# Portable clamp-on mixer motor

## Who needs it
Plants that blend paint, coolant and wash water in open tanks. They move one mixer from tank to tank, and want a geared motor that clamps on the rim and turns the mixing shafts they already own.

## Performance
- 300 to 400 rpm at the shaft, with 9 N m continuous, warm or on a cold start
- Shaft set anywhere from upright to 80° off, and aimed 45° to either side
- The aim holds if the propeller jams, even when wet

## Must fit
- Tank walls 5 to 60 mm thick, flat or curved
- Shafts of 19.05 mm with a 30° lead-in and a flat notch 2 mm deep, 26 to 50 mm from the end; shaft and propeller weigh up to 5 kg
- Motors from plant stores: NEMA 56C face (pilot 114.3 mm, four 3/8-16 screws on 149.2 mm, shaft 15.875 mm), three-phase, 60 Hz, 230 or 460 V
- 1/2 NPT conduit; the starter is on the wall

## Handling and safety
- At most 30 kg, moved by one person
- At most 700 mm long without the part that grips the rim
- Shaft changed with one hand tool and no cover removed; it must not drop if its fastening is left loose
- A 12 mm test finger can't reach turning parts, the mixing shaft excepted
- No gear lubricant in the tank; splashes, 5 to 40 °C

## Business
- 1,500 a year
- Factory cost at most $700, motor included
- The maker is a small machine builder. Dies and moulds must pay back within two years, and one fitter assembles each unit with hand tools and an arbor press.

The designer's answer:

## What the tank and the jam ask for

At 323 rpm, 9 N m is 304 W, so a 370 W four-pole motor is the smallest standard size. It gives 370 / (2π × 1,725 / 60) = 2.05 N m. I take a jam as 27 N m at the spindle, about 2.5 times rated torque. With the drive tilted level, its weight also tries to turn it on its mount. If all 26 kg sat at the motor's middle, 311 mm from the swivel, that would be 79 N m.

## Decisions

**1. Two gear stages, with the output in line with the motor.** A single pair is simpler. But the pinion must go over a 15.875 mm keyed shaft: with 17 teeth of module 1.25 its root radius is 9.7 mm, and the keyway reaches 10.1 mm. With 23 teeth there is 3.4 mm of metal over the keyway's corners, but a single wheel would then need 123 teeth. It would be 164 mm across and put the output 97 mm off the motor's axis. Two stages, 41/23 × 48/16 = 5.35, give 323 rpm. Both pairs total 64 teeth, so both have a centre distance of 42.6 mm and the output returns to the motor's axis. One module and helix angle serve all four sets of teeth.

**2. Helical teeth with opposed thrusts.** Both sets of teeth on the countershaft are left-handed, so their thrusts oppose. At a jam 308 − 120 = 188 N remains. One way it goes into the housing; in reverse it goes through shims into a bolted bearing carrier. The shims set 0.05 to 0.15 mm of end play.

**3. One 52 mm bore for the spindle.** Two 6205 bearings stand 88 mm apart and take the mixing shaft's side load. Bearings, lip seals and retaining rings all fit this bore, so it is cut in one set-up. The upper seal runs on a hardened spacer and keeps the grease in; an O-ring closes the path under the spacer. The lower seal keeps splashes out and runs on the spindle, hard chromed there.

**4. A key that catches the shaft.** A set screw straight on the flat would hold the torque, but the shaft would fall if it were left loose. Instead a stepped key stands 2.5 mm into the bore, pressed in by an O-ring. The entering shaft lifts it by a ramp, and the key drops into the notch. An M10 screw in a collar then clamps it. At 12 N m the screw presses with 12 / (0.2 × 0.010) = 6 kN. On half the flat's width, 5.8 mm, that resists 35 N m before friction is counted.

**5. A guard that stays on.** Two yellow polypropylene halves surround the chuck. A 10 mm hole lets a 5 mm hex key through to the screw. The gap round the shaft is (36 − 19.05) / 2 = 8.5 mm. With no shaft fitted, a finger can enter that 36 mm hole, and a guard that ended 11 mm past the spindle would let it reach the chuck. So the guard runs 86 mm past it. Lugs turn in a groove on the nose, so if its band slackens, the guard drops only if it also turns 57° to the flats where the lugs enter.

**6. One ball and one bolt for both angles.** Two separate pivots would need two nuts. With an M12 bolt at 16 kN and wet friction of 0.15, the pivot that carries 79 N m would need a mean friction radius of 33 mm. A ring with a ball-shaped outside, 104 mm across, does both jobs with one nut. It sits on a 3 mm rubber pad in the clamp, and the bolt passes through a 90° slot.
- Tilt: 16 kN × 0.15 × about 49 mm = 118 N m on the pad alone.
- Turning about the bolt: 16 kN × 0.15 × about 28 mm = 67 N m, against the 27 N m jam.

Two disc springs follow the pad as it settles. The nut is limited to 40 N m.

**7. A screw clamp with a fixed jaw inside the tank.** The 3/4-10 screw gives 25 / (0.2 × 0.01905) = 6.6 kN at 25 N m. Its lead angle is 2.7°, so it locks itself. A jam shifts that force by only 27 / 6,600 = 4 mm across the 72 mm jaw. Three pads on the foot sit firmly on a curved wall. The foot travels 68 mm. A faced strip 20 mm deep, across 100 mm wide wings, rests on the rim of walls up to 20 mm thick.

**8. Aluminium castings.** Iron castings would weigh 2.7 times as much, on top of a motor of about 13 kg. Milling the housing from solid would start from a 262 × 247 × 185 mm block, 32 kg of aluminium, which the cost aim rules out. A permanent die's payback at 1,500 a year isn't shown yet.

**9. A strap handle on the fan cover.** A 38 × 3 mm steel strap leaves 49 mm for the hand. The load of 26 kg × 9.81 = 255 N passes through the cover's three M5 screws, 85 N each. A lug on the housing lets the drive be laid down.

## How each family is made

- **Housing, clamp body, saddle:** gravity die cast in A356, aged to T6, machined and powder coated. They need draft and stock on machined seats; housing and clamp need sand cores.
- **Gears and countershaft:** 16MnCr5, turned, hobbed, case hardened and ground. The teeth need room for the hob to run out.
- **Spindle, spacer, collar, clamp screw:** turned, then milled, broached or ground.
- **Bearing carrier, detent key:** milled, with round inside corners.
- **Guard halves:** injection moulded in one tool, with a 3 mm wall. Both halves are the same.
- **Isolator pad:** pressed in a shut mould, with an even wall.
- **Clamp foot:** investment cast steel, drilled.
- **Handle, bolt plate, data plate, tag:** laser cut, then bent or rolled where needed.
- **Motor gasket:** cut with a steel-rule die.

**Bought:** the motor with fan cover and terminal box, bearings, seals, O-rings, retaining rings, shims, keys, dowels, springs, plugs, band, rivets and fasteners.

## Order of assembly

1. Rivet the data plate on the housing. Fit the drain plug, two retaining rings and the upper seal.
2. Put the lower bearing, O-ring and spacer on the spindle and slide it into the nose. Fit the third ring, the lower seal and the upper bearing.
3. Key on the output gear; fit washer and nut, with a spanner on the spindle's flats.
4. Build up the countershaft and set it in the housing. Fit the dowels, choose the shims and screw down the carrier.
5. Weld the handle to the fan cover and coat it. Fit the pinion, cover and tag to the motor.
6. Lay the gasket, bring on the motor and tighten four screws. Fill with 1.25 litres of fluid grease and fit the vent plug.
7. Fit a retaining ring, the detent key, O-ring, collar, second ring and screw.
8. Rivet the guard halves, fit the band, turn the guard into its groove and tighten.
9. Build up the clamp with its bolt, foot, screw and pad. Bolt it to the ring through the saddle.

## Check against the brief

- **Speed:** met, 323 rpm.
- **Torque:** not shown yet, warm or cold; both to be tested. The ideal is 2.05 × 5.35 = 11.0 N m. I estimate 9.8 to 10.1 N m after losses when warm. Cold grease decides the second pair: 47/17, or 4.93 in all, would give 350 rpm but only about 8.5 N m cold. With 48/16 it is 8.5 × 5.35 / 4.93 = 9.2 N m, only 2% over on an estimate. If the test falls short, the motor must grow to 550 W.
- **Tilt:** met, 0 to 90°.
- **Aim to either side:** met. Upright and turned 45°, the guard clears a flat tank wall by about 21 mm. A full turn needs the drive tilted well clear of the clamp.
- **Aim held in a jam:** 67 N m against 27 N m about the bolt, and 118 N m against 79 N m in tilt, by calculation; both to be tested wet. Tilt needs 79 / (0.15 × 0.049) = 10.7 kN, which is all that's left once the pad settles about 0.3 mm, so its creep must be measured.
- **Wall thickness:** met, 0 to 68 mm. Walls over 20 mm rest on the cast face beside the machined strip, which stands about 1 mm proud of it.
- **Shaft and conduit fits:** met for the 1/2 NPT entry. The chuck's 19.08 mm bore clears the shaft by 0.03 mm, but its general tolerance is ±0.2 mm; the drawing needs a closer one.
- **Motors from stores:** met for face, screws and shaft. A replacement also needs a shaft seal, to keep the grease out of it, and the fan cover with the handle. NEMA 56C doesn't fix their seats, so seal and handle must move to the housing.
- **Shaft change:** met for tools, with one hex key and the guard on. The push that lifts the key on its ramp grows with friction and is to be tested.
- **Shaft left loose:** met at standstill, where the shaft hangs on the key. Missed if the motor is started with the screw eased: the shaft can then twist past the key and drop. The collar needs a sprung lock that holds the key in the notch until the hex key pushes it back; its strength has to be worked out for a jam.
- **Mass:** met. It is specified at 22 kg; I estimate 26 kg with grease, to be weighed.
- **Length:** met, 313 + 384 = 697 mm. A motor from stores may then be at most 2.6 mm longer than this one, until moving the handle frees 52 mm.
- **Test finger:** met. With a shaft fitted, the largest openings are the 8.5 mm gap and the 10 mm key holes. Without one, the spindle ends 384 − 298 = 86 mm inside the guard's 36 mm hole, out of reach of the 80 mm long finger. The price is that the upright guard hangs about 92 mm below the rim, and dips into the liquid of a fuller tank. The buyer must still be asked whether the tanks allow it.
- **Grease and splashes:** to be tested. With the drive level, the vent plug lies under the grease and opens at 0.1 bar; warmed air inside can reach 0.2 bar and push grease out. The plug must move to the side away from the ring.
- **Cost:** not costed; quotes must settle it and the two-year payback before release. The bought motor, the shared bore and bearing size, the single guard tool and the cast housing serve it.
- **Assembly by one fitter:** missed while step 5 has welding and coating; the cover must arrive with both done.

Other weak spots: one foot pad can stand beyond the fixed jaw, which must grow. The motor pinion is held endwise only by two thread-locked set screws, whose grip must be worked out against a jam's 120 N. The mixing shaft has to find the chuck by feel, 86 mm inside the guard. The gears' tooth ends aren't chamfered and must be.

The model that follows doesn't have the collar's sprung lock yet. That holds up its release, because someone could be hurt.

design.py (build123d, millimetres) builds the pieces and their assembly, and ends with product, the parts list, where each made piece names the folder of its shop programs. Its other words: bodies: what moves as one, the first standing still; joins: how the copies of a body hold; joints: a tree, each at 0 in the pose drawn; after: joints that move first; holds_by: the pair that keeps a setting, or hand, or load; stops: copies that meet at the end of a range; couples: gears, screws, belts and cables; cables: drawn only; order: each copy with the way it comes from, and how far; show: about six seconds of the product at work; stands: false if it is held, hung or bolted down; mounted: what a wall, door or bench holds; comes_out: pulls right out; bends: pressed aside as the other moves; yearly: how many are made in a year; spec: the ratings, loads, sizes and flows of such a product; lead: screwed in along its way; tolerances: datums, sizes and fits that matter, by piece. Part 1 of 2:

FILE: design.py
"""Portable clamp-on mixer drive: 56C motor, two helical stages in line, key chuck, ball swivel, screw clamp."""
from functools import cache
from math import acos, cos, degrees, pi, radians, sin, sqrt, tan

from build123d import *


AXIS_HEIGHT, DRAFT, DIE_DRAFT = 92, 1.5, 2
TILT, SWIVEL, FOOT_TURN, GUARD_TURN = 22, 44, 8, 12

# NEMA 56C face, shaft and key
PILOT_D, PILOT_H, BOLT_CIRCLE, BOLT_D, BOLT_PITCH, BOLT_L = 114.3, 4, 149.2, 9.525, 25.4 / 16, 44.45
SHAFT_D, SHAFT_L, MOTOR_KEY, MOTOR_KEY_L, MOTOR_KEY_FLOOR, MOTOR_KEYWAY = 15.875, 52.4, 4.76, 35, 5.2, 36
BOLT_XY = BOLT_CIRCLE / 2 * cos(pi / 4)
BOLTS = [(a * BOLT_XY, b * BOLT_XY) for a, b in ((1, -1), (1, 1), (-1, 1), (-1, -1))]

# Motor, bought complete, and its handle and tag: z from its face toward the fan, x up
MOTOR_R, MOTOR_L, MOTOR_SEAM = 83.5, 232, 204
FAN_D, FAN_END, BOLT_DEPTH, M5_DEPTH, MOTOR_SEAL = 150, 254, 14.3, 12, (SHAFT_D, 28.6, 6.4)
COVER_R, COVER_T, COVER_RIM, COVER_END, COVER_CORNER, COVER_FLATS = 91, 1.21, 220, 261, 14, 178
DIMPLE_ANGLES, DIMPLE_Z, DIMPLE_FLOOR, DIMPLE_R, M5_CLEAR = (60, 180, 300), 226, 88, (7, 17), 5.5
VENTS, VENT_R, VENT_L, VENT_W = 36, 53, 36, 4  # too narrow for a fingertip
HANDLE_W, HANDLE_T, HANDLE_START, HANDLE_END, HANDLE_BEND = 38, 3.04, 221, 313, 5
PLATE_T, RIVET_D, RIVET_L, RIVET_HEAD, RIVET_CLEAR = 0.76, 2.5, 4, (4.5, 1.5), 3
RATING_Z, RATING_ANGLE, RATING_W, RATING_SIDE, RATING_L, RATING_RIVET = 80, 25, 70, 90, 101, 46
TAG_Z, TAG_ANGLE, TAG_L, TAG_W, TAG_END, TAG_RIVET = 131, 93, 54, 31, 10, 23

# The motor's terminal box: z up from its axis, x along it
BOX_Z, BOX_L, BOX_W, BOX_CORNER, BOX_STEP, BOX_RIM, BOX_GASKET_L = 166, 74, 102, 6, 95, 140, 104
SKIRT_L, SKIRT_W, LID_T, FOAM_T, M4_CLEAR = 66, 91, 1.5, 2, 4.5
LID_SCREWS = [(a * 31, b * 45) for a, b in ((-1, -1), (1, -1), (1, 1), (-1, 1))]
BOX_WALL, BOX_FLOOR, BOX_BLEND, LID_BOSS, M4_DEPTH, LEAD_HOLE, BOX_SCREWS = 4, 101, 2, 14, 10, 14, [(-20, 0), (20, 0)]
LID_Z = BOX_RIM + FOAM_T
BLOCK_Y, BLOCK_W, BLOCK_BASE, BLOCK_H, POLE_PITCH, EARTHS = -23, 20, 4, 16, 9.5, [(18, 25), (-18, 25)]
POLES, BLOCK_SCREWS = [(k - 2.5) * POLE_PITCH for k in range(6)], [(x, BLOCK_Y - BLOCK_W / 2 - 5) for x in (-15, 15)]
CONDUIT_D, CONDUIT_PITCH, CONDUIT_Z, CONDUIT_WALL, PLUG_L = 21.3, 25.4 / 14, 119, 40, 12  # 1/2 NPT entry, tight on its taper

# Gears: 41/23 x 48/16 = 5.35, so 1725 rpm gives 323
MODULE, HELIX, PRESSURE_ANGLE, BACKLASH = 1.25, 20, 20, 0.08
PINION_TEETH, COUNTER_TEETH, SLOW_TEETH, OUTPUT_TEETH = 23, 41, 16, 48
FACE_MODULE = MODULE / cos(radians(HELIX))
COUNTER = (-FACE_MODULE * (PINION_TEETH + COUNTER_TEETH) / 2, 0)

# Housing and all that it holds: z from its motor face toward the nose, x toward the ring
BODY_R, BODY_TAPER, CROWN_X, CROWN_R, WALL = 91, 3, 84, 300, 7
RIDGE, FRONT_SLOPES = (18, 147), (29, 21)
RECESS_Z, RECESS_R, BOLT_SEAT, BOLT_SPOT, BOLT_CLEAR = 34, 10, 33, 17, 10.5
LUG_Z, LUG_ROOT, LUG_TIP = (2, 33), (-15, 88), 78
NOSE_D, SPIGOT_D, SPIGOT_Z, NOSE_END = 97, 95, 205, 222
BALL, BALL_R, RING_W, RING_BORE, SLOT_W, SLOT_SWEEP = (118, 0, 195), 52, 56, 68, 13, 90
STRUT_AT, STRUT_ANGLE, STRUT_L, STRUT_W, STRUT_T, WEB_ROOT, WEB_T, RIB_Z = (88, 133), 28, 70, 52, 9, (70, 110), 16, 197
MARK_FIRST, MARK_STEP, MARKS, MARK_LATITUDE, MARK_SIZES = 55, 15, 7, 19, (8, 10)
DATA_Z, DATA_L, DATA_W, DATA_RIVET = 23, 80, 37, 36
FLANGE_T, LOBE_R, LEDGE_Z, LEDGE_T, LEDGE_Y, FLOOR_Z, STOCK = 12, 33, 30, 12, 36, 99, 2.5
HUB_D, BOSS_D, NOSE_ROOM = 70, 40, (143, 183)
PORT_D, PORT_PITCH, PORT_L, PORT_BOSS, PORT_X, PORT_Z = 13.16, 25.4 / 19, 9, (22, 4), 6, (20, 120)  # Rp 1/4 filler and drain
CARRIER_SCREWS, DOWELS, DOWEL_D, DOWEL_L = [(-8, -45), (-8, 45)], [(-24, -42), (-24, 42)], 5, 16
DOWEL_DRILL, DOWEL_TIGHT, DOWEL_SLIP, DOWEL_DEPTH = 4.7, 4.98, 5.03, 9  # reamed part way, so that the dowels are shut in
CARRIER_T, CARRIER_CORNER, M6_CLEAR, CARRIER_HALF = 12, 8, 6.6, [(-22, 16), (0, 36), (0, 55), (-27, 49), (-63, 16)]
GASKET_T, GASKET_FITTED, GASKET_PLAY = 0.5, 0.4, 0.5

# Bearings 6205 and 6000, seals 32 x 52 x 7, rings to DIN 471 and 472, keys to DIN 6885
BIG_BEARING, SMALL_BEARING = (25, 33.6, 52, 15), (10, 15.1, 26, 8)  # bore, between the rings, outside, width
BORE_D, COUNTER_BORE, RELIEF_D, RELIEF_H, SEAL_W = BIG_BEARING[2], SMALL_BEARING[2], 21, 2, 7
SHIM_BORE, SHIM_ROOM, END_PLAY = 19, 2, 0.1  # DIN 988 shims set the countershaft's end play, and take its thrust in reverse
BORE_RING, COLLAR_RING, GEAR_RING = (46, 55, 2), (30.3, 37, 1.5), (14.3, 18.7, 1)  # inside, outside, thickness
UPPER_Z, LOWER_Z, SEAL_Z, SPACER_BORE, SPACER_LEAD = 102, 190, 121, 25.06, (3, 1.5)
PRESS, SLIP, RUNNING, KEY_PLAY, EDGE, LEAD_IN, LEAD_ANGLE = 0.01, 0.02, 0.08, 0.06, 0.5, 1, 30
UPPER_END, LOWER_END, COUNTER_END = UPPER_Z + BIG_BEARING[3], LOWER_Z + BIG_BEARING[3], FLOOR_Z + SMALL_BEARING[3]
GROOVE_W, GEAR_GROOVE_W = 2.15, 1.1
BORE_GROOVES, BORE_CLIPS = (SEAL_Z + SEAL_W, LOWER_Z - GROOVE_W, LOWER_END), (SEAL_Z + SEAL_W, LOWER_Z - BORE_RING[2], LOWER_END)
SEALS = (SEAL_Z, LOWER_END + BORE_RING[2])  # each is pressed home against a circlip
PINION_Z, PINION_FACE, PINION_HUB, PINION_BORE, PINION_KEYWAY = 21, (36, 52), 27, SHAFT_D + SLIP, 10.1
PINION_SCREW, KEY_SCREW = (90, 27), (0, 27)  # angle, z
COUNTER_FACE, COUNTER_SEAT, COUNTER_NECK, COUNTER_KEY, COUNTER_KEYWAY = (37, 51), 15, 18, (5, 10, 4.5), 9.8  # key: width, length, floor
OUTPUT_FACE, OUTPUT_SEAT, OUTPUT_KEY, OUTPUT_KEYWAY, SLOW_FACE = (74, 90), 20, (6, 18, 6.5), 12.8, (72, 92)
COUNTER_START, COUNTER_KEY_Z, OUTPUT_KEY_Z = LEDGE_Z - SMALL_BEARING[3], sum(COUNTER_FACE) / 2, 88
SPINDLE_START, SEAT_START, JOURNAL_START, SPINDLE_END, SPINDLE_D, NUT_THREAD, NUT_PITCH = 59, 75, 102.5, 298, 32, 16, 1.5
WAIST_D, WAIST = 24.9, (UPPER_END + 10, LOWER_Z - 5)  # the lower bearing slides to its seat
SPANNER_AF, SPANNER_Z = 27, (226, 240)  # two flats hold the spindle while its gear nut is tightened
SPACER_GROOVE = (22, UPPER_END + 5, 2.7)  # diameter, z, width: an O-ring keeps the grease from passing under the spacer

# Chuck for a 3/4 inch mixing shaft with a 30 degree lead-in 3 deep and a flat notch 2 deep, 26 to 50 from its end
CHUCK_BORE, CHUCK_DRILL, CHUCK_DEPTH, DETENT_Z = 19.08, 18.5, 64, 272
DETENT_W, DETENT_L, DETENT_HEAD, DETENT_PLAY, DETENT_LIFT = 12, 22, 30, 0.1, 4
DETENT_X = (7, 11, 16.5)  # nose, step, back: the nose meets the shaft's flat 0.5 before the steps seat
DETENT_END_PLAY, DETENT_RAMP = 1.5, 2  # the entering shaft tilts the key, which at no slant fills its slot
ORING_Z, ORING_CORD, ORING_GROOVE, ORING_SEAT, ORING_NOTCH, ORING_ROOM = 267, 2, 27, 12.5, 3.2, 40
COLLAR_D, COLLAR_BORE, COLLAR_Z, COLLAR_KEYWAY = 60, SPINDLE_D, (254, 290), (DETENT_W + DETENT_PLAY, DETENT_X[2] + DETENT_LIFT)
COLLAR_GROOVES, COLLAR_GROOVE_W = (COLLAR_Z[0] - 1.7, COLLAR_Z[1] + 0.1), 1.6
COLLAR_THREAD, COLLAR_PITCH, COLLAR_SCREW_L = 10, 1.5, 12

# Guard and band
GUARD_R, GUARD_WALL, GUARD_SHOULDER, GUARD_END, GUARD_CORNERS = 65, 3, 221, 384, (9, 5)  # an 80 long finger can't reach the spindle
GUARD_HOLE, GUARD_SLIT, GUARD_DRILL = 36, 1.6, 3.1  # the slit lets the band draw the neck tight
KEY_HOLE = 10  # a hex key reaches the chuck's screw with the guard on
CATCH_D, CATCH_Z, CATCH_PLAY, CATCH_ANGLE = 91, (207, 211), 0.4, 45  # bayonet: two lugs pass flats on the spigot and turn in its groove
LAP_Z, LAP_H, LAP_T, LAP_PLAY, GUARD_RIVET = (232, 377), 10, 1.5, 0.2, (4.4, 372)
BAND_Z, BAND_W, BAND_T, BAND_SLOTS, NECK_R = 207, 12.7, 0.7, range(-90, 72, 3), SPIGOT_D / 2 + GUARD_WALL
WORM_ANGLE, WORM_H, WORM_L = 110, 11, 18

# Clamp: z from the ball's centre along the swivel bolt, x toward the fixed jaw
CLAMP_W, CLAMP_TOP, THROAT_Z, JAW_X, JAW_ROOT, JAW_END, SCREW_Z = 72, 31, 97, -3, 97.5, 173, 144
ARM = [(-37, CLAMP_TOP), (-126, 62), (-118, 158), (-99, 161), (-77, THROAT_Z)]
JAW_BACK = ((CLAMP_TOP - 1, 35, 51), (JAW_END + 1, 9, 18))  # z, x at the sides, x in the middle
JAW_BLEND, CLAMP_TRAVEL = 8, 68
ARM_SPOT, ARM_FACE, RIM_SEAT = 21, 114, 20  # spot face at the thread, and the faced strip that sits on the rim
WING_Z, WING_SPAN, WING_ROOT, WING_TIP = (78, 99.5), 100, (-112, 15), (-80, 4)
CUP_R, SADDLE_FLAT, SADDLE_CORNER = 58.5, 7.5, 3
PAD_T, PAD_ANGLE, SADDLE_HOLE, SPRING_POCKET, SPRING_SEAT = 3, 55, 12.5, 30, 16.5
SADDLE_EASE, SADDLE_LANDS, SADDLE_RELIEF = 0.4, 20, 0.8  # it bears 20 degrees to each side of its crown, and neither bends nor wedges the ring
POCKET_W, POCKET = 46, [(-16, 126), (-16, 63), (-56, 48), (-116, 69), (-111, 126)]
WINDOW_X, WINDOW_L, WINDOW_W = -88, 42, 42
SWIVEL_PITCH, CHANNEL_Z, CHANNEL_X, CHANNEL_SLOPE, CHANNEL_W = 1.75, 79, 25, 83, 22
HEAD_SEAT, HEAD_SPOT_D, HEAD_SPOTS = 68, 18.5, [(-3.5, 0), (0, 0), (3.5, 0)]  # this pocket keeps the M12 bolt's head from turning
BOLT_PLATE, SWIVEL_L = (25, 17.8, 3.04), 80  # the plate spreads the head's load over the pocket's floor
SCREW_D, SCREW_PITCH, THREAD_END, SCREW_END, STEM_D, THREAD_CHAMFER = 19.05, 2.54, 162, 185, 15.5, 1.2  # 3/4-10 UNC; z from the jaw
ROOT_D, ROOT_W, FLUTE_W, FLUTE_L = 15.9, 0.4, 2.4, 4 * SCREW_PITCH  # the thread's groove
SOCKET_AF, SOCKET_DEPTH, SOCKET_DRILL = 8.1, 9, (8.3, 12)  # for an 8 mm key
TIP_D, TIP_Z, TIP_GROOVE, PIN_D, PIN_L, PIN_AT = 9.8, 4, (7.6, 4.15), 3, 28, (5.5, 10)
FOOT_R, FOOT_CORNER, FOOT_H, FOOT_RELIEF, FOOT_HOLE = 45, 3, 18.5, (28, 3), 10
FOOT_BACK, FOOT_SPINE = [(FOOT_R, 12), (17, 14), (10, FOOT_H)], (38, 16.5)

# Washers (inside, outside, thickness) to DIN 6798 and ISO 7089; nuts (thread, across flats, height, insert) to ISO 7040 and 4035
EARTH_WASHER, SWIVEL_WASHER, GEAR_WASHER = (4.3, 8, 0.5), (13, 24, 2.5), (17, 30, 3)
SWIVEL_NUT, GEAR_NUT = (12, 18, 10.8, 3.6), (NUT_THREAD, 24, 8)
DISC, DISC_H = (13, 29, 3), 3.5  # DIN 6796, 3.95 high when free: the pair gives 0.9 at 16 kN, and follows the pad as it settles
WASHER_Z = SPRING_SEAT - SWIVEL_WASHER[2]
NUT_Z, HEAD_Z = WASHER_Z - 2 * DISC_H, HEAD_SEAT + BOLT_PLATE[2]

CUT, KEEP, FLIP = Mode.SUBTRACT, Mode.INTERSECT, Rot(180, 0, 0)


def polar(r, angle):
    return r * cos(radians(angle)), r * sin(radians(angle))


def up(z):
    return Pos(0, 0, z)


def radial(r, angle, z):
    """A place on a cylinder about z, looking outward."""
    return Rot(0, 0, angle) * Pos(r, 0, z) * Rot(0, 90, 0)


def rod(d, start, end, mode=Mode.ADD):
    with Locations((0, 0, (start + end) / 2)):
        Cylinder(d / 2, end - start, mode=mode)


def blend(shapes, radius, mode=Mode.ADD):
    """Adds or cuts, and rounds the new edges as a pattern maker does."""
    add(shapes, mode=mode)
    fillet(edges(Select.NEW).sort_by(Axis.Y), radius)


def drafted(outline, width, corner=0.0):
    """An outline in x and z, drawn out both ways from the parting at y = 0."""
    with BuildPart() as slab:
        extrude(outline, width / 2, dir=(0, 0, 1), taper=DRAFT)
        if corner:
            fillet(slab.faces().sort_by(Axis.Z)[-1].edges(), corner)
        mirror(about=Plane.XY)
    return Plane.XZ * slab.part


def between(start, end):
    """Two faces across z, with draft from the parting at y = 0."""
    with BuildSketch(mode=Mode.PRIVATE) as slab:
        with Locations((0, (start + end) / 2)):
            Rectangle(4 * BODY_R, end - start)
    return drafted(slab.sketch, 3 * BODY_R)


def rims(part, d, *heights):
    """The round edges of one diameter at the given heights."""
    return [e for e in part.edges().filter_by(GeomType.CIRCLE)
            if abs(2 * e.radius - d) < 0.05 and any(abs(e.arc_center.Z - z) < 0.01 for z in heights)]


def keyseat(z, width, length, floor):
    with BuildSketch(radial(floor, 0, z)) as seat:
        SlotOverall(length, width)
    extrude(seat.sketch, SPINDLE_D, mode=CUT)


def keyed_bore(part, d, width, height):
    rod(d, 0, SPINDLE_END, CUT)
    chamfer(part.edges(Select.LAST).filter_by(GeomType.CIRCLE), EDGE)
    Box(height, width, 2 * SPINDLE_END, align=(Align.MIN, Align.CENTER, Align.CENTER), mode=CUT)


def groove(d, start, width):
    add(Pos(0, 0, start) * make_tube(d, 2 * d, width), mode=CUT)


def lead_in(d, size):
    """The mouth of a bore that opens upward at z = 0."""
    Cone(d / 2, d / 2 + 2 * size, 2 * size / tan(radians(LEAD_ANGLE)))


def hexagon(across, start, end, mode=Mode.ADD):
    with BuildSketch(Plane.XY.offset(start)) as flats:
        RegularPolygon(across / 2, 6, major_radius=False)
    extrude(flats.sketch, end - start, mode=mode)


def lead(teeth):
    return pi * FACE_MODULE * teeth / tan(radians(HELIX))


def helical(teeth, face, hand):
    """Involute teeth, right-handed for hand = 1; a tooth stands on +x in the middle of the face."""
    r, width = FACE_MODULE * teeth / 2, face[1] - face[0]
    base = r / sqrt(1 + (tan(radians(PRESSURE_ANGLE)) / cos(radians(HELIX))) ** 2)
    root, tip, twist = r - 1.25 * MODULE, r + MODULE, hand * 360 * width / lead(teeth)

    def involute(at):
        angle = acos(min(base / at, 1))
        return degrees(tan(angle) - angle)

    half = 90 / teeth - degrees(BACKLASH / 2 / r) + involute(r)
    flank = [(at, half - involute(at)) for at in (root + (tip - root) * k / 5 for k in range(6))]
    with BuildLine() as tooth:
        rising = Spline([polar(at, -a) for at, a in flank])
        falling = Spline([polar(at, a) for at, a in flank[::-1]])
        ThreePointArc(rising @ 1, (tip, 0), falling @ 0)
        ThreePointArc(falling @ 1, polar(root, 180 / teeth), polar(root, 360 / teeth - flank[0][1]))
    outline = Wire([place * e for place in PolarLocations(0, teeth, -twist / 2) for e in tooth.edges()])
    return Pos(0, 0, face[0]) * Solid.extrude_linear_with_rotation(Face(outline), (0, 0, 0), (0, 0, width), twist)


def rolled(blank, r, thickness):
    """A flat blank (x round the cylinder, y along it) rolled to the inside radius r about z, its middle on +x."""
    drum = Solid.make_cylinder(r, 400, Plane((0, 0, -200), (-1, 0, 0), (0, 0, 1))).faces().sort_by(SortBy.AREA)[-1]

    def chords(wire):
        runs = [e.positions([k / 12 for k in range(13)]) for e in wire.edges()]
        return Wire([Edge.make_spline([(0, r * sin(p.X / (r + thickness / 2)), p.Y) for p in run]) for run in runs])

    shadow = Face(chords(blank.outer_wire()), [chords(w) for w in blank.inner_wires()])
    return Solid.thicken((drum & Solid.extrude(shadow, (2 * r, 0, 0))).face(), thickness)


DIMPLES = [radial(DIMPLE_FLOOR, a, DIMPLE_Z) for a in DIMPLE_ANGLES]
RATING_RIVETS = [radial(MOTOR_R, RATING_ANGLE + s * degrees(RATING_RIVET / (MOTOR_R + PLATE_T / 2)), RATING_Z) for s in (-1, 1)]
TAG_RIVETS = [radial(MOTOR_R, TAG_ANGLE, TAG_Z + s * TAG_RIVET) for s in (-1, 1)]
BOX_SEATS = [radial(MOTOR_R, 0, BOX_Z + x) for x, _ in BOX_SCREWS]
GUARD_HOLES = [radial(GUARD_R, seam + GUARD_RIVET[0], GUARD_RIVET[1]) for seam in (90, -90)]
M4_HOLES = [Pos(*at, BOX_FLOOR) for at in EARTHS + BLOCK_SCREWS] + [Pos(*at, BOX_RIM) for at in LID_SCREWS]
CONDUIT = Pos(0, BOX_W / 2, CONDUIT_Z) * Rot(-90, 0, 0)
ON_JAW = Pos(JAW_X, 0, SCREW_Z) * Rot(0, -90, 0)
FOOT_PIN = Rot(0, 0, -120) * Pos(PIN_L - FOOT_R / 2 + 1, *PIN_AT) * Rot(0, -90, 0)
WORM = radial(NECK_R + WORM_H / 2 - 1, WORM_ANGLE, BAND_Z + BAND_W / 2) * Rot(90, 0, 0)

# ---- Housing

CROWN = Pos(CROWN_X, 0, 0) * Rot(0, -BODY_TAPER, 0) * Pos(-CROWN_R, 0, 0)
DATA_RIVETS = [CROWN * radial(CROWN_R, s * degrees(DATA_RIVET / CROWN_R), DATA_Z) for s in (-1, 1)]
RING = Pos(BALL) * Rot(90, 0, 0)
FILLER, DRAIN = (Pos(PORT_X, 0, 0) * radial(BODY_R - z * tan(radians(BODY_TAPER)) + PORT_BOSS[1], 90, z) for z in PORT_Z)
CATCH_FLATS = [Rot(0, 0, CATCH_ANGLE + a) * Pos(CATCH_D / 2, 0, CATCH_Z[1]) for a in (0, 180)]


def opening(grow=0.0):
    """The motor's pilot bore, drawn out on one side to let the counter gear in."""
    angle = 180 - degrees(acos((PILOT_D / 2 - LOBE_R) / -COUNTER[0]))
    with BuildSketch() as egg:
        with BuildLine():
            pilot = CenterArc((0, 0), PILOT_D / 2 + grow, -angle, 2 * angle)
            lobe = CenterArc(COUNTER, LOBE_R + grow, angle, 360 - 2 * angle)
            Line(pilot @ 1, lobe @ 0)
            Line(lobe @ 1, pilot @ 0)
        make_face()
    return egg.sketch

def gear_case(inset, start):
    """The tapered case with its crown, wedge front and screw recesses; an inset gives the room in it."""
    (x, z), reach, r = RIDGE, 120, RECESS_R + inset
    with BuildSketch() as side:
        upper, lower = (z - reach * tan(radians(a)) for a in FRONT_SLOPES)
        Polygon((x + reach, -reach), (x + reach, upper), RIDGE, (x - reach, lower), (x - reach, -reach), align=None)
        fillet(side.vertices().sort_by(Axis.Y)[-1], 15)
        if inset:
            offset(amount=-inset)
    with BuildPart() as recess:
        with BuildSketch():
            Polygon((-r, -r / tan(pi / 8)), (60 + r * sqrt(2), 60), (-r - 3, 60), align=None)
            fillet(vertices().sort_by(Axis.Y)[0], r)
        extrude(amount=z)
        if not inset:
            split(bisect_by=Plane((0, 0, RECESS_Z), z_dir=(0, tan(radians(DRAFT)), 1)))
    corner = Pos(BOLT_XY, BOLT_XY) * recess.part
    with BuildPart() as case:
        with BuildSketch(Plane.XY.offset(start)):
            Circle(BODY_R - inset - start * tan(radians(BODY_TAPER)))
        extrude(amount=z + 5 - start, taper=BODY_TAPER)
        with Locations(CROWN):
            Cylinder(CROWN_R - inset, 3 * z, rotation=(0, 0, 180), mode=KEEP)
        fillet([e for e in case.edges() if e.bounding_box().size.Z > 50 and abs(e.center().Y) > 1], 20 - inset)
        add(drafted(side.sketch, 2 * reach), mode=KEEP)
        fillet([e for e in case.edges() if e.bounding_box().min.Z > RECESS_Z and Vector((e @ 0.5).X, (e @ 0.5).Y).length > 60], 4)
        blend([Rot(0, 0, a) * c for a in (0, 180) for c in (corner, corner.mirror(Plane.XZ))], 3, CUT)
    return case.part


@cache
def housing_outside():
    """The casting before its two ends are faced."""
    with BuildSketch() as lug_side:
        with Locations((LUG_ROOT[0], LUG_Z[0])):
            Rectangle(AXIS_HEIGHT + LUG_ROOT[0], LUG_Z[1] - LUG_Z[0], align=(Align.MAX, Align.MIN))
    with BuildPart() as lug:  # the drive is laid down on this
        with BuildSketch():
            Polygon(LUG_ROOT, (-AXIS_HEIGHT - 1, LUG_TIP), (-AXIS_HEIGHT - 1, -LUG_TIP), (LUG_ROOT[0], -LUG_ROOT[1]), align=None)
        extrude(amount=FLOOR_Z)
        add(drafted(lug_side.sketch, 2 * BODY_R), mode=KEEP)
        fillet([e for e in lug.edges() if abs(e.center().Y) > LUG_TIP - 1 and e.center().X < LUG_ROOT[0] - 1], 3)
    with BuildPart() as ring:
        Sphere(BALL_R, rotation=(0, 0, 60))
        rod(3 * BALL_R, -RING_W / 2, RING_W / 2, KEEP)
        fillet(ring.faces().filter_by(GeomType.PLANE).edges(), 4)
    with BuildSketch() as strut:
        with Locations(Location(STRUT_AT, -STRUT_ANGLE)):
            Rectangle(STRUT_T, STRUT_L, align=(Align.MAX, Align.CENTER))
    with BuildSketch() as rib:
        with Locations((BALL[0] / 2, RIB_Z)):
            Rectangle(BALL[0] / 2, STRUT_T)
    with BuildPart() as web:
        with BuildSketch(Plane.XZ):
            Polygon((0, WEB_ROOT[1]), WEB_ROOT, (BALL[0] - 4, RIB_Z), (0, RIB_Z), align=None)
        extrude(amount=WEB_T / 2, both=True)
    with BuildPart() as nose:
        rod(NOSE_D, FLOOR_Z, NOSE_END + 2 * STOCK)
    with BuildPart() as bosses:
        with BuildSketch(FILLER, DRAIN):
            Circle(PORT_BOSS[0] / 2)
        extrude(amount=-2 * PORT_BOSS[1], taper=-3 * DRAFT)
    with BuildPart() as marks:  # raised triangles, one for each 15 degrees of tilt
        for k in range(MARKS):
            for side in (1, -1):
                with BuildSketch(Pos(BALL) * Rot(0, MARK_FIRST + k * MARK_STEP, 0) * Rot(side * MARK_LATITUDE, 0, 0) * Pos(0, 0, BALL_R - 1)):
                    RegularPolygon(MARK_SIZES[k % 3 == 2], 3, rotation=side * 90)
                extrude(amount=1.5, taper=60)  # flanks that leave the die
    with BuildPart() as outside:
        add(gear_case(0, -2 * STOCK))
        blend(nose.part, 5)
        blend(bosses.part, 2)
        add([lug.part, RING * ring.part])
        for brace in (strut, rib):
            blend(drafted(brace.sketch, STRUT_W, 2.5), 3)
        blend(web.part, 3)
        add(marks.part)
    return outside.part


def housing_room():
    """The cored gear room and nose, with stock on the ledges, bosses and bores."""
    with BuildPart() as room:
        add(gear_case(WALL, FLANGE_T))
        for at, d in (((0, 0), HUB_D), (COUNTER, BOSS_D)):
            blend(Pos(*at, FLOOR_Z - STOCK) * make_tube(0, d, FLOOR_Z), 3, CUT)
        with Locations(*[(-BOLT_XY / 2, s * (LEDGE_Y + BODY_R / 2), LEDGE_Z + (LEDGE_T - STOCK) / 2) for s in (1, -1)]):
            Box(BOLT_XY, BODY_R, LEDGE_T + STOCK, mode=CUT)
        with BuildPart():
            rod(NOSE_D - 2 * WALL - 2, *NOSE_ROOM)
            fillet(edges().filter_by(GeomType.CIRCLE), 14)
        extrude(opening(-STOCK), FLANGE_T + 1, both=True)
        rod(BORE_D - 2 * STOCK, FLANGE_T, NOSE_END)
    return room.part


def make_housing():
    with BuildPart() as bores:
        extrude(opening(), LEDGE_Z)  # 56C pilot
        rod(HUB_D + 1, LEDGE_Z, FLOOR_Z)
        rod(BORE_D, FLOOR_Z, NOSE_END)
        for z in BORE_GROOVES:
            rod(BORE_RING[1], z, z + GROOVE_W)
        with Locations(COUNTER):
            rod(BOSS_D + 1, LEDGE_Z, FLOOR_Z)
            rod(COUNTER_BORE, FLOOR_Z, COUNTER_END)
            rod(RELIEF_D, FLOOR_Z, COUNTER_END + RELIEF_H)
        for place, d, size in ((up(NOSE_END), BORE_D, LEAD_IN), (up(FLOOR_Z) * FLIP, BORE_D, LEAD_IN),
                               (Pos(*COUNTER, FLOOR_Z) * FLIP, COUNTER_BORE, EDGE), (FLIP, PILOT_D, EDGE)):
            with Locations(place):
                lead_in(d, size)
        with BuildPart():  # round the spigot for the guard
            rod(NOSE_D + 10, SPIGOT_Z, GUARD_END)
            rod(SPIGOT_D, SPIGOT_Z, NOSE_END, CUT)
            add(up(CATCH_Z[0]) * make_tube(CATCH_D, NOSE_D, CATCH_Z[1] - CATCH_Z[0]))
            with Locations(*CATCH_FLATS):
                Box(STOCK, SPIGOT_D / 2, NOSE_END - CATCH_Z[1], align=(Align.MIN, Align.CENTER, Align.MIN))
        with Locations(FILLER, DRAIN):
            rod(PORT_D, -2 * WALL, 1)
        with Locations(BOLTS):  # 56C bolt circle
            rod(BOLT_CLEAR, 0, BOLT_SEAT)
            rod(BOLT_SPOT, BOLT_SEAT, FLOOR_Z)
        for places, d, depth in ((CARRIER_SCREWS, 6, LEDGE_T), (DOWELS, DOWEL_DRILL, LEDGE_T), (DOWELS, DOWEL_TIGHT, DOWEL_DEPTH)):
            with Locations(places):
                rod(d, LEDGE_Z, LEDGE_Z + depth)
        with Locations(RING):
            rod(RING_BORE, -BALL_R, BALL_R)
            Cylinder(BALL_R + 2, SLOT_W, SLOT_SWEEP, align=(Align.MIN, Align.MIN, Align.CENTER))
        with Locations(*[Pos(BALL) * Rot(0, a, 0) for a in (0, SLOT_SWEEP)]):
            rod(SLOT_W, 0, BALL_R + 2)
        with Locations(*DATA_RIVETS):  # blind, to keep the grease in
            rod(RIVET_D, -RIVET_L, 1)
    with BuildPart() as housing:
        add(housing_outside())
        split(bisect_by=Plane.XY)
        add(housing_room(), mode=CUT)
        add(bores.part, mode=CUT)
    return housing.part


def make_motor_gasket():
    with BuildPart() as gasket:
        with BuildSketch():
            Circle(MOTOR_R)
            add(opening(GASKET_PLAY), mode=CUT)
            with Locations(BOLTS):
                Circle(BOLT_CLEAR / 2, mode=CUT)
        extrude(amount=GASKET_T)
    return gasket.part


def carrier_outline():
    with BuildSketch() as outline:
        Polygon(*CARRIER_HALF, *[(x, -y) for x, y in CARRIER_HALF[::-1]], align=None)
        fillet(outline.vertices(), CARRIER_CORNER)
    return outline.sketch


def make_carrier():
    with BuildPart() as carrier:
        extrude(up(LEDGE_Z - CARRIER_T) * carrier_outline(), CARRIER_T)
        with Locations(COUNTER):
            rod(COUNTER_BORE, COUNTER_START - SHIM_ROOM, LEDGE_Z, CUT)
            rod(RELIEF_D, 0, LEDGE_Z, CUT)
        for places, d, depth in ((CARRIER_SCREWS, M6_CLEAR, CARRIER_T), (DOWELS, DOWEL_DRILL, CARRIER_T), (DOWELS, DOWEL_SLIP, DOWEL_DEPTH)):
            with Locations(places):
                rod(d, LEDGE_Z - depth, LEDGE_Z, CUT)
        chamfer(rims(carrier, COUNTER_BORE, LEDGE_Z), EDGE)
    return carrier.part


# ---- Gears and spindle

def make_pinion():
    with BuildPart() as pinion:
        add(helical(PINION_TEETH, PINION_FACE, 1))
        rod(PINION_HUB, PINION_Z, PINION_FACE[0])
        keyed_bore(pinion, PINION_BORE, MOTOR_KEY + KEY_PLAY, PINION_KEYWAY)  # 56C shaft
        for at, d in ((PINION_SCREW, 5), (KEY_SCREW, 3)):
            with Locations(radial(0, *at)):
                rod(d, 0, PINION_HUB, CUT)
    return pinion.part


def make_counter_gear():
    with BuildPart() as gear:
        add(helical(COUNTER_TEETH, COUNTER_FACE, -1))
        keyed_bore(gear, COUNTER_SEAT, COUNTER_KEY[0] + KEY_PLAY, COUNTER_KEYWAY)
    return gear.part


def make_countershaft():
    with BuildPart() as shaft:
        rod(SMALL_BEARING[0] + PRESS, COUNTER_START, COUNTER_END)
        chamfer(shaft.edges().filter_by(GeomType.CIRCLE), EDGE)
        rod(COUNTER_SEAT - SLIP, LEDGE_Z, FLOOR_Z)
        rod(COUNTER_NECK, COUNTER_FACE[1], SLOW_FACE[0])
        add(helical(SLOW_TEETH, SLOW_FACE, -1))
        groove(GEAR_RING[0], COUNTER_FACE[0] - GEAR_GROOVE_W, GEAR_GROOVE_W)
        keyseat(COUNTER_KEY_Z, *COUNTER_KEY)
    return shaft.part


def make_output_gear():
    with BuildPart() as gear:
        add(Rot(0, 0, 180 / OUTPUT_TEETH) * helical(OUTPUT_TEETH, OUTPUT_FACE, 1))  # its count is even, so half a pitch brings a gap to the countershaft
        rod(SPINDLE_D, OUTPUT_FACE[1], UPPER_Z)
        keyed_bore(gear, OUTPUT_SEAT, OUTPUT_KEY[0] + KEY_PLAY, OUTPUT_KEYWAY)
    return gear.part


def make_spindle():
    with BuildPart() as spindle:
        rod(NUT_THREAD, SPINDLE_START, SEAT_START)
        rod(OUTPUT_SEAT - SLIP, SEAT_START, JOURNAL_START)
        rod(BIG_BEARING[0] + PRESS, JOURNAL_START, LOWER_END)
        rod(SPINDLE_D - RUNNING, LOWER_END, SPINDLE_END)
        groove(WAIST_D, WAIST[0], WAIST[1] - WAIST[0])
        rod(CHUCK_BORE, SPINDLE_END - CHUCK_DEPTH, SPINDLE_END, CUT)
        rod(CHUCK_DRILL, SPINDLE_END - CHUCK_DEPTH - 1, SPINDLE_END, CUT)
        for d, z in ((NUT_THREAD, SPINDLE_START), (SPINDLE_D - RUNNING, SPINDLE_END), (CHUCK_BORE, SPINDLE_END)):
            chamfer(rims(spindle, d, z), LEAD_IN)
        chamfer(rims(spindle, OUTPUT_SEAT, SEAT_START) + rims(spindle, BIG_BEARING[0], JOURNAL_START), EDGE)
        for z in COLLAR_GROOVES:
            groove(COLLAR_RING[0], z, COLLAR_GROOVE_W)
        groove(ORING_GROOVE, ORING_Z - GROOVE_W / 2, GROOVE_W)
        groove(*SPACER_GROOVE)
        with Locations(*[Rot(0, 0, a) * Pos(0, SPANNER_AF / 2, sum(SPANNER_Z) / 2) for a in (0, 180)]):
            Box(SPINDLE_D, SPINDLE_D, SPANNER_Z[1] - SPANNER_Z[0], align=(Align.CENTER, Align.MIN, Align.CENTER), mode=CUT)
        keyseat(OUTPUT_KEY_Z, *OUTPUT_KEY)
        keyseat(DETENT_Z, DETENT_W, DETENT_L, 0)
        keyseat(DETENT_Z, DETENT_W, DETENT_HEAD, DETENT_X[1])
    return spindle.part


def make_spacer():
    with BuildPart() as spacer:
        rod(SPINDLE_D, UPPER_END, LOWER_Z)
        land = spacer.faces().filter_by(GeomType.CYLINDER)[0]
        chamfer(land.edges().filter_by(GeomType.CIRCLE), *SPACER_LEAD, reference=land)
        rod(SPACER_BORE, UPPER_END, LOWER_Z, CUT)
        chamfer(rims(spacer, SPACER_BORE, UPPER_END, LOWER_Z), EDGE)
    return spacer.part


# ---- Chuck and guard

def make_detent_key():
    """z is the distance from the spindle's axis. The steps keep it out of the empty bore; the shaft enters under the ramp and hangs on the other end."""
    nose, step, back = DETENT_X
    with BuildPart() as key:
        for length, start in ((DETENT_L, nose), (DETENT_HEAD, step)):
            with BuildSketch(Plane.XY.offset(start)):
                SlotOverall(length - DETENT_END_PLAY, DETENT_W - DETENT_PLAY)
            extrude(amount=back - start)
        for length, face, inward in ((DETENT_L, nose, 1), (DETENT_HEAD, back, -1)):
            split(bisect_by=Plane(((DETENT_END_PLAY - length) / 2, 0, face + inward * DETENT_RAMP), z_dir=(tan(radians(LEAD_ANGLE)), 0, inward)))
        with Locations((DETENT_Z - ORING_Z, 0, back)):
            Box(ORING_NOTCH, DETENT_L, 2 * (back - ORING_SEAT), mode=CUT)
    return key.part


def make_collar():
    """The key's back stands in its keyway, so that it can't turn and its screw always bears on the key."""
    with BuildPart() as collar:
        rod(COLLAR_D, *COLLAR_Z)
        chamfer(collar.edges().filter_by(GeomType.CIRCLE), LEAD_IN)
        keyed_bore(collar, COLLAR_BORE, *COLLAR_KEYWAY)
        rod(ORING_ROOM, ORING_Z - ORING_NOTCH / 2, ORING_Z + ORING_NOTCH / 2, CUT)
        with Locations(radial(0, 0, DETENT_Z)):
            rod(COLLAR_THREAD, 0, COLLAR_D, CUT)
    return collar.part


def guard_shape(inset):
    """Half of the guard's outside, or of the room in it."""
    with BuildPart() as shape:
        for r, start, corners in ((GUARD_R, GUARD_SHOULDER + inset, GUARD_CORNERS), (NECK_R, SPIGOT_Z - inset, ())):
            with BuildPart() as drum:
                rod(2 * (r - inset), start - 1, GUARD_END + 1)
                add(Rot(0, 0, 90) * between(start, GUARD_END - inset).split(Plane.XZ), mode=KEEP)
                for k, corner in enumerate(corners):
                    fillet([e for e in drum.edges().filter_by(GeomType.ELLIPSE) if (e.center().Z > DETENT_Z) == k], corner - inset)
        fillet([e for e in shape.edges() if e.is_interior], 1 + inset)
    return shape.part


def guard_lap(play):
    """The tongue on one seam; with play, the rebate that takes the other half's tongue."""
    lean = LAP_H * tan(radians(1))
    with BuildPart() as lap:
        with BuildSketch(Plane.XY.offset(LAP_Z[0] - play)):
            inner, height = GUARD_R - LAP_T - play, LAP_H + play
            Polygon((0, inner), (0, GUARD_R + 5 * play), (-height, GUARD_R - lean), (-height, inner + lean), align=None)
        extrude(amount=LAP_Z[1] - LAP_Z[0] + 2 * play)
    return lap.part


def guard_room():
    with BuildPart() as room:
        add([guard_shape(GUARD_WALL), Rot(0, 0, 180) * guard_lap(LAP_PLAY)])
        rod(GUARD_HOLE, GUARD_SHOULDER, GUARD_END + 1)
        with Locations((0, 0, SPIGOT_Z)):
            Box(GUARD_SLIT, 3 * GUARD_R, 2 * (GUARD_SHOULDER + GUARD_CORNERS[0] - SPIGOT_Z))
        with Locations((CATCH_D / 2 + CATCH_PLAY, 0, sum(CATCH_Z) / 2)):  # the lug
            Box(GUARD_WALL, NECK_R, CATCH_Z[1] - CATCH_Z[0] - 2 * CATCH_PLAY, align=(Align.MIN, Align.CENTER, Align.CENTER), mode=CUT)
    return room.part


def guard_moulding():
    with BuildPart() as half:
        add([guard_shape(0), guard_lap(0)])
        add(guard_room(), mode=CUT)
        with Locations(radial(0, 0, DETENT_Z)):
            rod(KEY_HOLE, 0, 2 * GUARD_R, CUT)
    return half.part


def make_guard_half():
    with BuildPart() as half:
        add(guard_moulding())
        with Locations(*GUARD_HOLES):
            rod(GUARD_DRILL, -2 * GUARD_WALL, 1, CUT)
    return half.part

# ---- Swivel and clamp

def clamp_outside():
    (top, _, back), (tip, _, _) = JAW_BACK
    with BuildSketch() as side:
        Polygon((back + 9, CLAMP_TOP), (back + 9, JAW_END), (JAW_X - STOCK, JAW_END), (JAW_X - STOCK, THROAT_Z), *ARM[::-1], align=None)
        fillet(side.vertices(), 4)
    with BuildPart() as wings:  # they rest on the tank's rim
        with BuildSketch(Plane.XY.offset(CLAMP_TOP)):
            half = [(WING_ROOT[1], CLAMP_W / 2 - 3), (WING_TIP[1], WING_SPAN / 2), (WING_TIP[0], WING_SPAN / 2), (WING_ROOT[0], CLAMP_W / 2 - 3)]
            Polygon(*half, *[(x, -y) for x, y in half[::-1]], align=None)
        extrude(amount=JAW_END)
        add(between(*WING_Z), mode=KEEP)
        fillet([e for e in wings.edges() if abs(e.center().Y) > CLAMP_W / 2], 2.5)
    with BuildPart() as clamp:
        for z, x, crown in JAW_BACK:  # the jaw's back is round and tapers
            with BuildSketch(Plane.XY.offset(z)):
                with BuildLine():
                    arc = ThreePointArc((x, -CLAMP_W / 2), (crown, 0), (x, CLAMP_W / 2))
                    Polyline(arc @ 1, (-JAW_END, CLAMP_W / 2), (-JAW_END, -CLAMP_W / 2), arc @ 0)
                make_face()
                fillet([v for v in vertices() if v.X > 0], JAW_BLEND)
        loft(ruled=True)
        blend(drafted(side.sketch, CLAMP_W + 2), 2.5, KEEP)
        with BuildPart():
            Sphere(CUP_R)
            split(bisect_by=Plane.XY.offset(CLAMP_TOP + 1))
        blend(wings.part, 2)
    return clamp.part

def clamp_room():
    """The cored pocket under the arm's shoulder, its window, and the channel in the jaw."""
    with BuildSketch() as pocket:
        Polygon(*POCKET[::-1], align=None)
        fillet(pocket.vertices(), 7)
    with BuildSketch() as window:
        with Locations((WINDOW_X, THROAT_Z / 2)):
            RectangleRounded(WINDOW_L, THROAT_Z, 7)
    with BuildSketch() as channel:
        with Locations((0, CHANNEL_Z)):
            Trapezoid(2 * CHANNEL_X, JAW_END + 20 - CHANNEL_Z, CHANNEL_SLOPE, align=(Align.CENTER, Align.MIN))
        fillet(channel.vertices(), 6)
    with BuildPart() as room:
        add([drafted(pocket.sketch, POCKET_W, 5), drafted(window.sketch, WINDOW_W, 4), drafted(channel.sketch, CHANNEL_W, 2)])
    return room.part


def make_clamp():
    with BuildPart() as clamp:
        add(clamp_outside())
        add(clamp_room(), mode=CUT)
        Sphere(BALL_R + PAD_T, mode=CUT)
        with Locations((JAW_X, 0, JAW_ROOT)):
            Box(RIM_SEAT, 2 * WING_SPAN, JAW_END, align=(Align.MAX, Align.CENTER, Align.MIN), mode=CUT)
        rod(SLOT_W, 0, HEAD_SEAT, CUT)
        with Locations(HEAD_SPOTS):
            rod(HEAD_SPOT_D, HEAD_SEAT, JAW_END, CUT)
        with Locations(ON_JAW):
            rod(SCREW_D, CLAMP_TRAVEL, SCREW_END, CUT)
            rod(ARM_SPOT, ARM_FACE, SCREW_END, CUT)
    return clamp.part


def make_bolt_plate():
    with BuildPart() as plate:
        with BuildSketch():
            SlotOverall(*BOLT_PLATE[:2])
            Circle(SADDLE_HOLE / 2, mode=CUT)
        extrude(amount=BOLT_PLATE[2])
    return plate.part


def make_pad():
    with BuildPart() as pad:
        Sphere(BALL_R + PAD_T)
        Sphere(BALL_R, mode=CUT)
        Cone(0, CUP_R * tan(radians(PAD_ANGLE)), CUP_R, align=(Align.CENTER, Align.CENTER, Align.MIN), mode=KEEP)
        rod(SLOT_W, 0, CUP_R, CUT)
    return pad.part


def saddle_casting():
    r = RING_BORE / 2
    (x, z), corner = polar(r, 90 - SADDLE_LANDS), sqrt((r - SADDLE_EASE) ** 2 - SADDLE_FLAT ** 2)
    with BuildPart() as saddle:
        with BuildSketch(Plane.XZ) as section:
            with BuildLine():
                ThreePointArc((x, z), (0, r - SADDLE_RELIEF), (-x, z))
                for side in (1, -1):
                    RadiusArc((side * x, z), (side * corner, SADDLE_FLAT), side * (r - SADDLE_EASE))
                Line((corner, SADDLE_FLAT), (-corner, SADDLE_FLAT))
            make_face()
            fillet(section.vertices().group_by(Axis.Y)[0], SADDLE_CORNER)
        extrude(amount=RING_W / 2, both=True)
        for side in (1, -1):
            split(bisect_by=Plane((0, side * RING_W / 2, SADDLE_FLAT + SADDLE_CORNER), z_dir=(0, -side, -tan(radians(DIE_DRAFT)))))
    return saddle.part


def make_saddle():
    with BuildPart() as saddle:
        add(saddle_casting())
        rod(SADDLE_HOLE, 0, BALL_R, CUT)
        rod(SPRING_POCKET, 0, SPRING_SEAT, CUT)
    return saddle.part


def make_clamp_screw():
    with BuildPart() as screw:
        rod(SCREW_D, FOOT_H, THREAD_END)
        chamfer(screw.edges().filter_by(GeomType.CIRCLE), THREAD_CHAMFER)
        with BuildLine():
            Helix(SCREW_PITCH, FLUTE_L, SCREW_D / 2)
        with BuildSketch(Plane.ZX):
            with Locations((0, ROOT_D / 2)):
                Trapezoid(FLUTE_W, (FLUTE_W - ROOT_W) * sin(pi / 3), 120, align=(Align.CENTER, Align.MIN))
        flute = sweep(is_frenet=True, mode=Mode.PRIVATE)
        add([up(k * FLUTE_L) * flute for k in range(1, int(SCREW_END / FLUTE_L))], mode=CUT)
        rod(TIP_D, TIP_Z, FOOT_H)
        rod(STEM_D, THREAD_END, SCREW_END)
        chamfer(rims(screw, TIP_D, TIP_Z) + rims(screw, STEM_D, SCREW_END), LEAD_IN)
        groove(TIP_GROOVE[0], PIN_AT[1] - TIP_GROOVE[1] / 2, TIP_GROOVE[1])
        hexagon(SOCKET_AF, SCREW_END - SOCKET_DEPTH, SCREW_END, CUT)
        rod(SOCKET_DRILL[0], SCREW_END - SOCKET_DRILL[1], SCREW_END, CUT)
    return screw.part


def foot_casting():
    """Three pads sit firmly on a curved wall."""
    relief, depth = FOOT_RELIEF
    with BuildPart() as foot:
        with BuildSketch() as plan:
            RegularPolygon(FOOT_R, 3)
            fillet(plan.vertices(), FOOT_CORNER)
        extrude(amount=FOOT_H)
        with BuildPart(mode=KEEP):  # the back rises to the boss, and a spine runs to one corner
            with BuildSketch(Plane.XZ):
                Polygon((0, -depth), (FOOT_R, -depth), *FOOT_BACK, (0, FOOT_BACK[-1][1]), align=None)
            revolve()
            with BuildSketch(Plane.YZ):
                Trapezoid(*FOOT_SPINE, 45, align=(Align.CENTER, Align.MIN))
            extrude(amount=FOOT_R)
        Cone(relief + depth, relief - depth, 2 * depth, mode=CUT)
    return foot.part


def make_foot():
    with BuildPart() as foot:
        add(foot_casting())
        rod(FOOT_HOLE, 0, FOOT_H, CUT)
        with Locations(FOOT_PIN):
            rod(PIN_D, -FOOT_R, FOOT_R, CUT)
    return foot.part


# ---- Handle and plates

def make_handle():
    with BuildPart() as handle:
        with BuildSketch(Plane.YZ):
            for inset, mode in ((0, Mode.ADD), (HANDLE_T, CUT)):
                RectangleRounded(COVER_FLATS + 2 * (HANDLE_T - inset), 2 * (HANDLE_END - inset), HANDLE_BEND + HANDLE_T - inset, mode=mode)
        extrude(amount=HANDLE_W / 2, both=True)
        split(bisect_by=Plane.XY.offset(HANDLE_START))
    return handle.part


def data_plate_blank():
    with BuildSketch() as blank:
        RectangleRounded(DATA_L, DATA_W, 4)
        with GridLocations(2 * DATA_RIVET, 0, 2, 1):
            Circle(RIVET_CLEAR / 2, mode=CUT)
    return blank.face()


def make_data_plate():
    return rolled(data_plate_blank(), CROWN_R, PLATE_T)


def tag_blank():
    """An oval of four arcs."""
    reach, rise = TAG_L / 2 - TAG_END, TAG_W / 2 - TAG_END
    side = TAG_END + (reach ** 2 + rise ** 2) / (2 * rise)
    with BuildSketch() as blank:
        for s, mode in ((1, Mode.ADD), (-1, KEEP)):
            with Locations(Location((s * (side - TAG_W / 2), 0), 90)):
                Circle(side, mode=mode)
        fillet(blank.vertices(), TAG_END)
        with GridLocations(0, 2 * TAG_RIVET, 1, 2):
            Circle(RIVET_CLEAR / 2, mode=CUT)
    return blank.face()


def make_tag():
    return rolled(tag_blank(), MOTOR_R, PLATE_T)


# ---- The bought motor and what comes on it

def make_motor():
    with BuildPart() as motor:
        rod(2 * MOTOR_R, 0, MOTOR_L)
        groove(2 * MOTOR_R - 1, MOTOR_SEAM, 0.6)
        rod(PILOT_D - 0.04, -PILOT_H, 0)
        with Locations(*[radial(MOTOR_R - 3, a, (MOTOR_SEAM + 1 + MOTOR_L) / 2) for a in range(45, 360, 90)]):  # ribs over the through-bolts
            Cylinder(4, MOTOR_L - MOTOR_SEAM - 1, rotation=(0, 90, 0))
        with Locations(*DIMPLES):
            rod(11, -8, -COVER_T)
        with Locations(*DIMPLES, *BOX_SEATS):
            rod(5, -M5_DEPTH, 1, CUT)
        with Locations(BOLTS):
            rod(BOLT_D, 0, BOLT_DEPTH, CUT)
        with Locations(radial(MOTOR_R, 0, BOX_Z)):
            rod(LEAD_HOLE, -8, 1, CUT)
        with Locations(*RATING_RIVETS, *TAG_RIVETS):
            rod(RIVET_D, -RIVET_L, 1, CUT)
        rod(SHAFT_D + 0.1, -PILOT_H, MOTOR_L, CUT)
        rod(MOTOR_SEAL[1], -PILOT_H, MOTOR_SEAL[2] - PILOT_H, CUT)
    return motor.part


def make_rotor():
    """The motor's shaft with its fan."""
    with BuildPart() as rotor:
        rod(SHAFT_D, -SHAFT_L, FAN_END)
        rod(28, MOTOR_L + 0.2, FAN_END)
        rod(FAN_D, MOTOR_L + 3, MOTOR_L + 5)
        with BuildSketch(Plane.XY.offset(MOTOR_L + 5)):
            with PolarLocations(FAN_D / 3, 9):
                Rectangle(FAN_D / 3 - 1, 2)
        extrude(amount=FAN_END - MOTOR_L - 5)
        keyseat(-SHAFT_L, MOTOR_KEY, 2 * MOTOR_KEYWAY + MOTOR_KEY, MOTOR_KEY_FLOOR)
    return rotor.part


def make_fan_cover():
    with BuildPart() as cover:
        for inset, mode in ((0, Mode.ADD), (COVER_T, CUT)):
            with BuildPart(mode=mode) as cup:
                rod(2 * (COVER_R - inset), COVER_RIM, COVER_END - inset)
                fillet(cup.edges().sort_by(Axis.Z)[-1], COVER_CORNER - inset)
                Box(3 * COVER_R, COVER_FLATS - 2 * inset, 3 * COVER_END, mode=KEEP)  # two flats under the handle
                with Locations(*[place * Pos(0, 0, -inset) for place in DIMPLES]):
                    Cone(*DIMPLE_R, COVER_R - DIMPLE_FLOOR + 1, align=(Align.CENTER, Align.CENTER, Align.MIN), mode=CUT)
        with BuildSketch(Plane.XY.offset(COVER_END)):
            with PolarLocations(VENT_R, VENTS):
                SlotOverall(VENT_L, VENT_W)
        extrude(amount=-2 * COVER_T, mode=CUT)
        with Locations(*DIMPLES):
            rod(M5_CLEAR, -5, 5, CUT)
    return cover.part


def make_box():
    with BuildPart() as box:
        for length, width, top, bottom in ((BOX_L, BOX_W, BOX_RIM, BOX_STEP), (SKIRT_L, SKIRT_W, BOX_STEP, BOX_STEP / 2)):
            with BuildSketch(Plane.YX.offset(-top)):
                RectangleRounded(width, length, BOX_CORNER)
            extrude(amount=top - bottom, taper=DIE_DRAFT)
        fillet([e for e in box.edges().filter_by_position(Axis.Z, BOX_STEP - 0.01, BOX_STEP + 0.01) if e.is_interior], BOX_BLEND)
        Cylinder(MOTOR_R + FOAM_T, BOX_L, rotation=(0, 90, 0), mode=CUT)
        with BuildSketch(Plane.XY.offset(BOX_RIM)) as room:
            Rectangle(BOX_L - 2 * BOX_WALL, BOX_W - 2 * BOX_WALL)
            with Locations((0, CONDUIT_WALL)):
                Rectangle(CONDUIT_D + 10, BOX_W, align=(Align.CENTER, Align.MIN), mode=CUT)
            with Locations(LID_SCREWS):
                Rectangle(LID_BOSS, LID_BOSS, mode=CUT)
            fillet(room.vertices(), BOX_BLEND + 1.4)
        extrude(amount=BOX_FLOOR - BOX_RIM, taper=DIE_DRAFT, mode=CUT)
        rod(LEAD_HOLE, 0, BOX_RIM, CUT)
        with Locations(BOX_SCREWS):
            rod(M5_CLEAR, 0, BOX_RIM, CUT)
        with Locations(M4_HOLES):
            rod(4, -M4_DEPTH, 0, CUT)
        with Locations(CONDUIT):
            rod(CONDUIT_D, -BOX_W / 4, 5, CUT)
    return box.part


def make_lid(thickness):
    """The lid, or the gasket under it."""
    with BuildPart() as lid:
        with BuildSketch():
            RectangleRounded(BOX_L, BOX_W, BOX_CORNER)
            with Locations(LID_SCREWS):
                Circle(M4_CLEAR / 2, mode=CUT)
        extrude(amount=thickness)
    return lid.part


def make_box_gasket():
    with BuildSketch() as blank:
        RectangleRounded(BOX_GASKET_L, BOX_L, BOX_CORNER)
        Circle(LEAD_HOLE / 2, mode=CUT)
        with Locations([(y, x) for x, y in BOX_SCREWS]):
            Circle(M5_CLEAR / 2, mode=CUT)
    return rolled(blank.face(), MOTOR_R, FOAM_T)


def make_bush():
    with BuildPart() as bush:
        rod(LEAD_HOLE, BOX_FLOOR - 14, BOX_FLOOR)
        rod(LEAD_HOLE + 4, BOX_FLOOR, BOX_FLOOR + 2)
        rod(LEAD_HOLE - 3, 0, BOX_RIM, CUT)
    return bush.part


def make_terminal_block():
    with BuildPart() as block:
        with BuildSketch():
            with Locations((0, BLOCK_Y)):
                Rectangle(len(POLES) * POLE_PITCH, BLOCK_W)
            with Locations(BLOCK_SCREWS):
                Rectangle(8, 10)
                Circle(M4_CLEAR / 2, mode=CUT)
        extrude(amount=BLOCK_BASE)
        with Locations([(x, BLOCK_Y) for x in POLES]):
            Box(POLE_PITCH - 1, BLOCK_W, BLOCK_H, align=(Align.CENTER, Align.CENTER, Align.MIN))
            with GridLocations(0, BLOCK_W / 2, 1, 2):
                rod(5, BLOCK_H - 4, BLOCK_H, CUT)
    return block.part


def make_rating_plate():
    with BuildSketch() as blank:
        end = [(RATING_SIDE / 2, -RATING_W / 2), (RATING_L / 2, 0), (RATING_SIDE / 2, RATING_W / 2)]
        Polygon(*end, *[(-x, -y) for x, y in end], align=None)
        fillet(blank.vertices(), 8)
        with GridLocations(2 * RATING_RIVET, 0, 2, 1):
            Circle(RIVET_CLEAR / 2, mode=CUT)
    return rolled(blank.face(), MOTOR_R, PLATE_T)
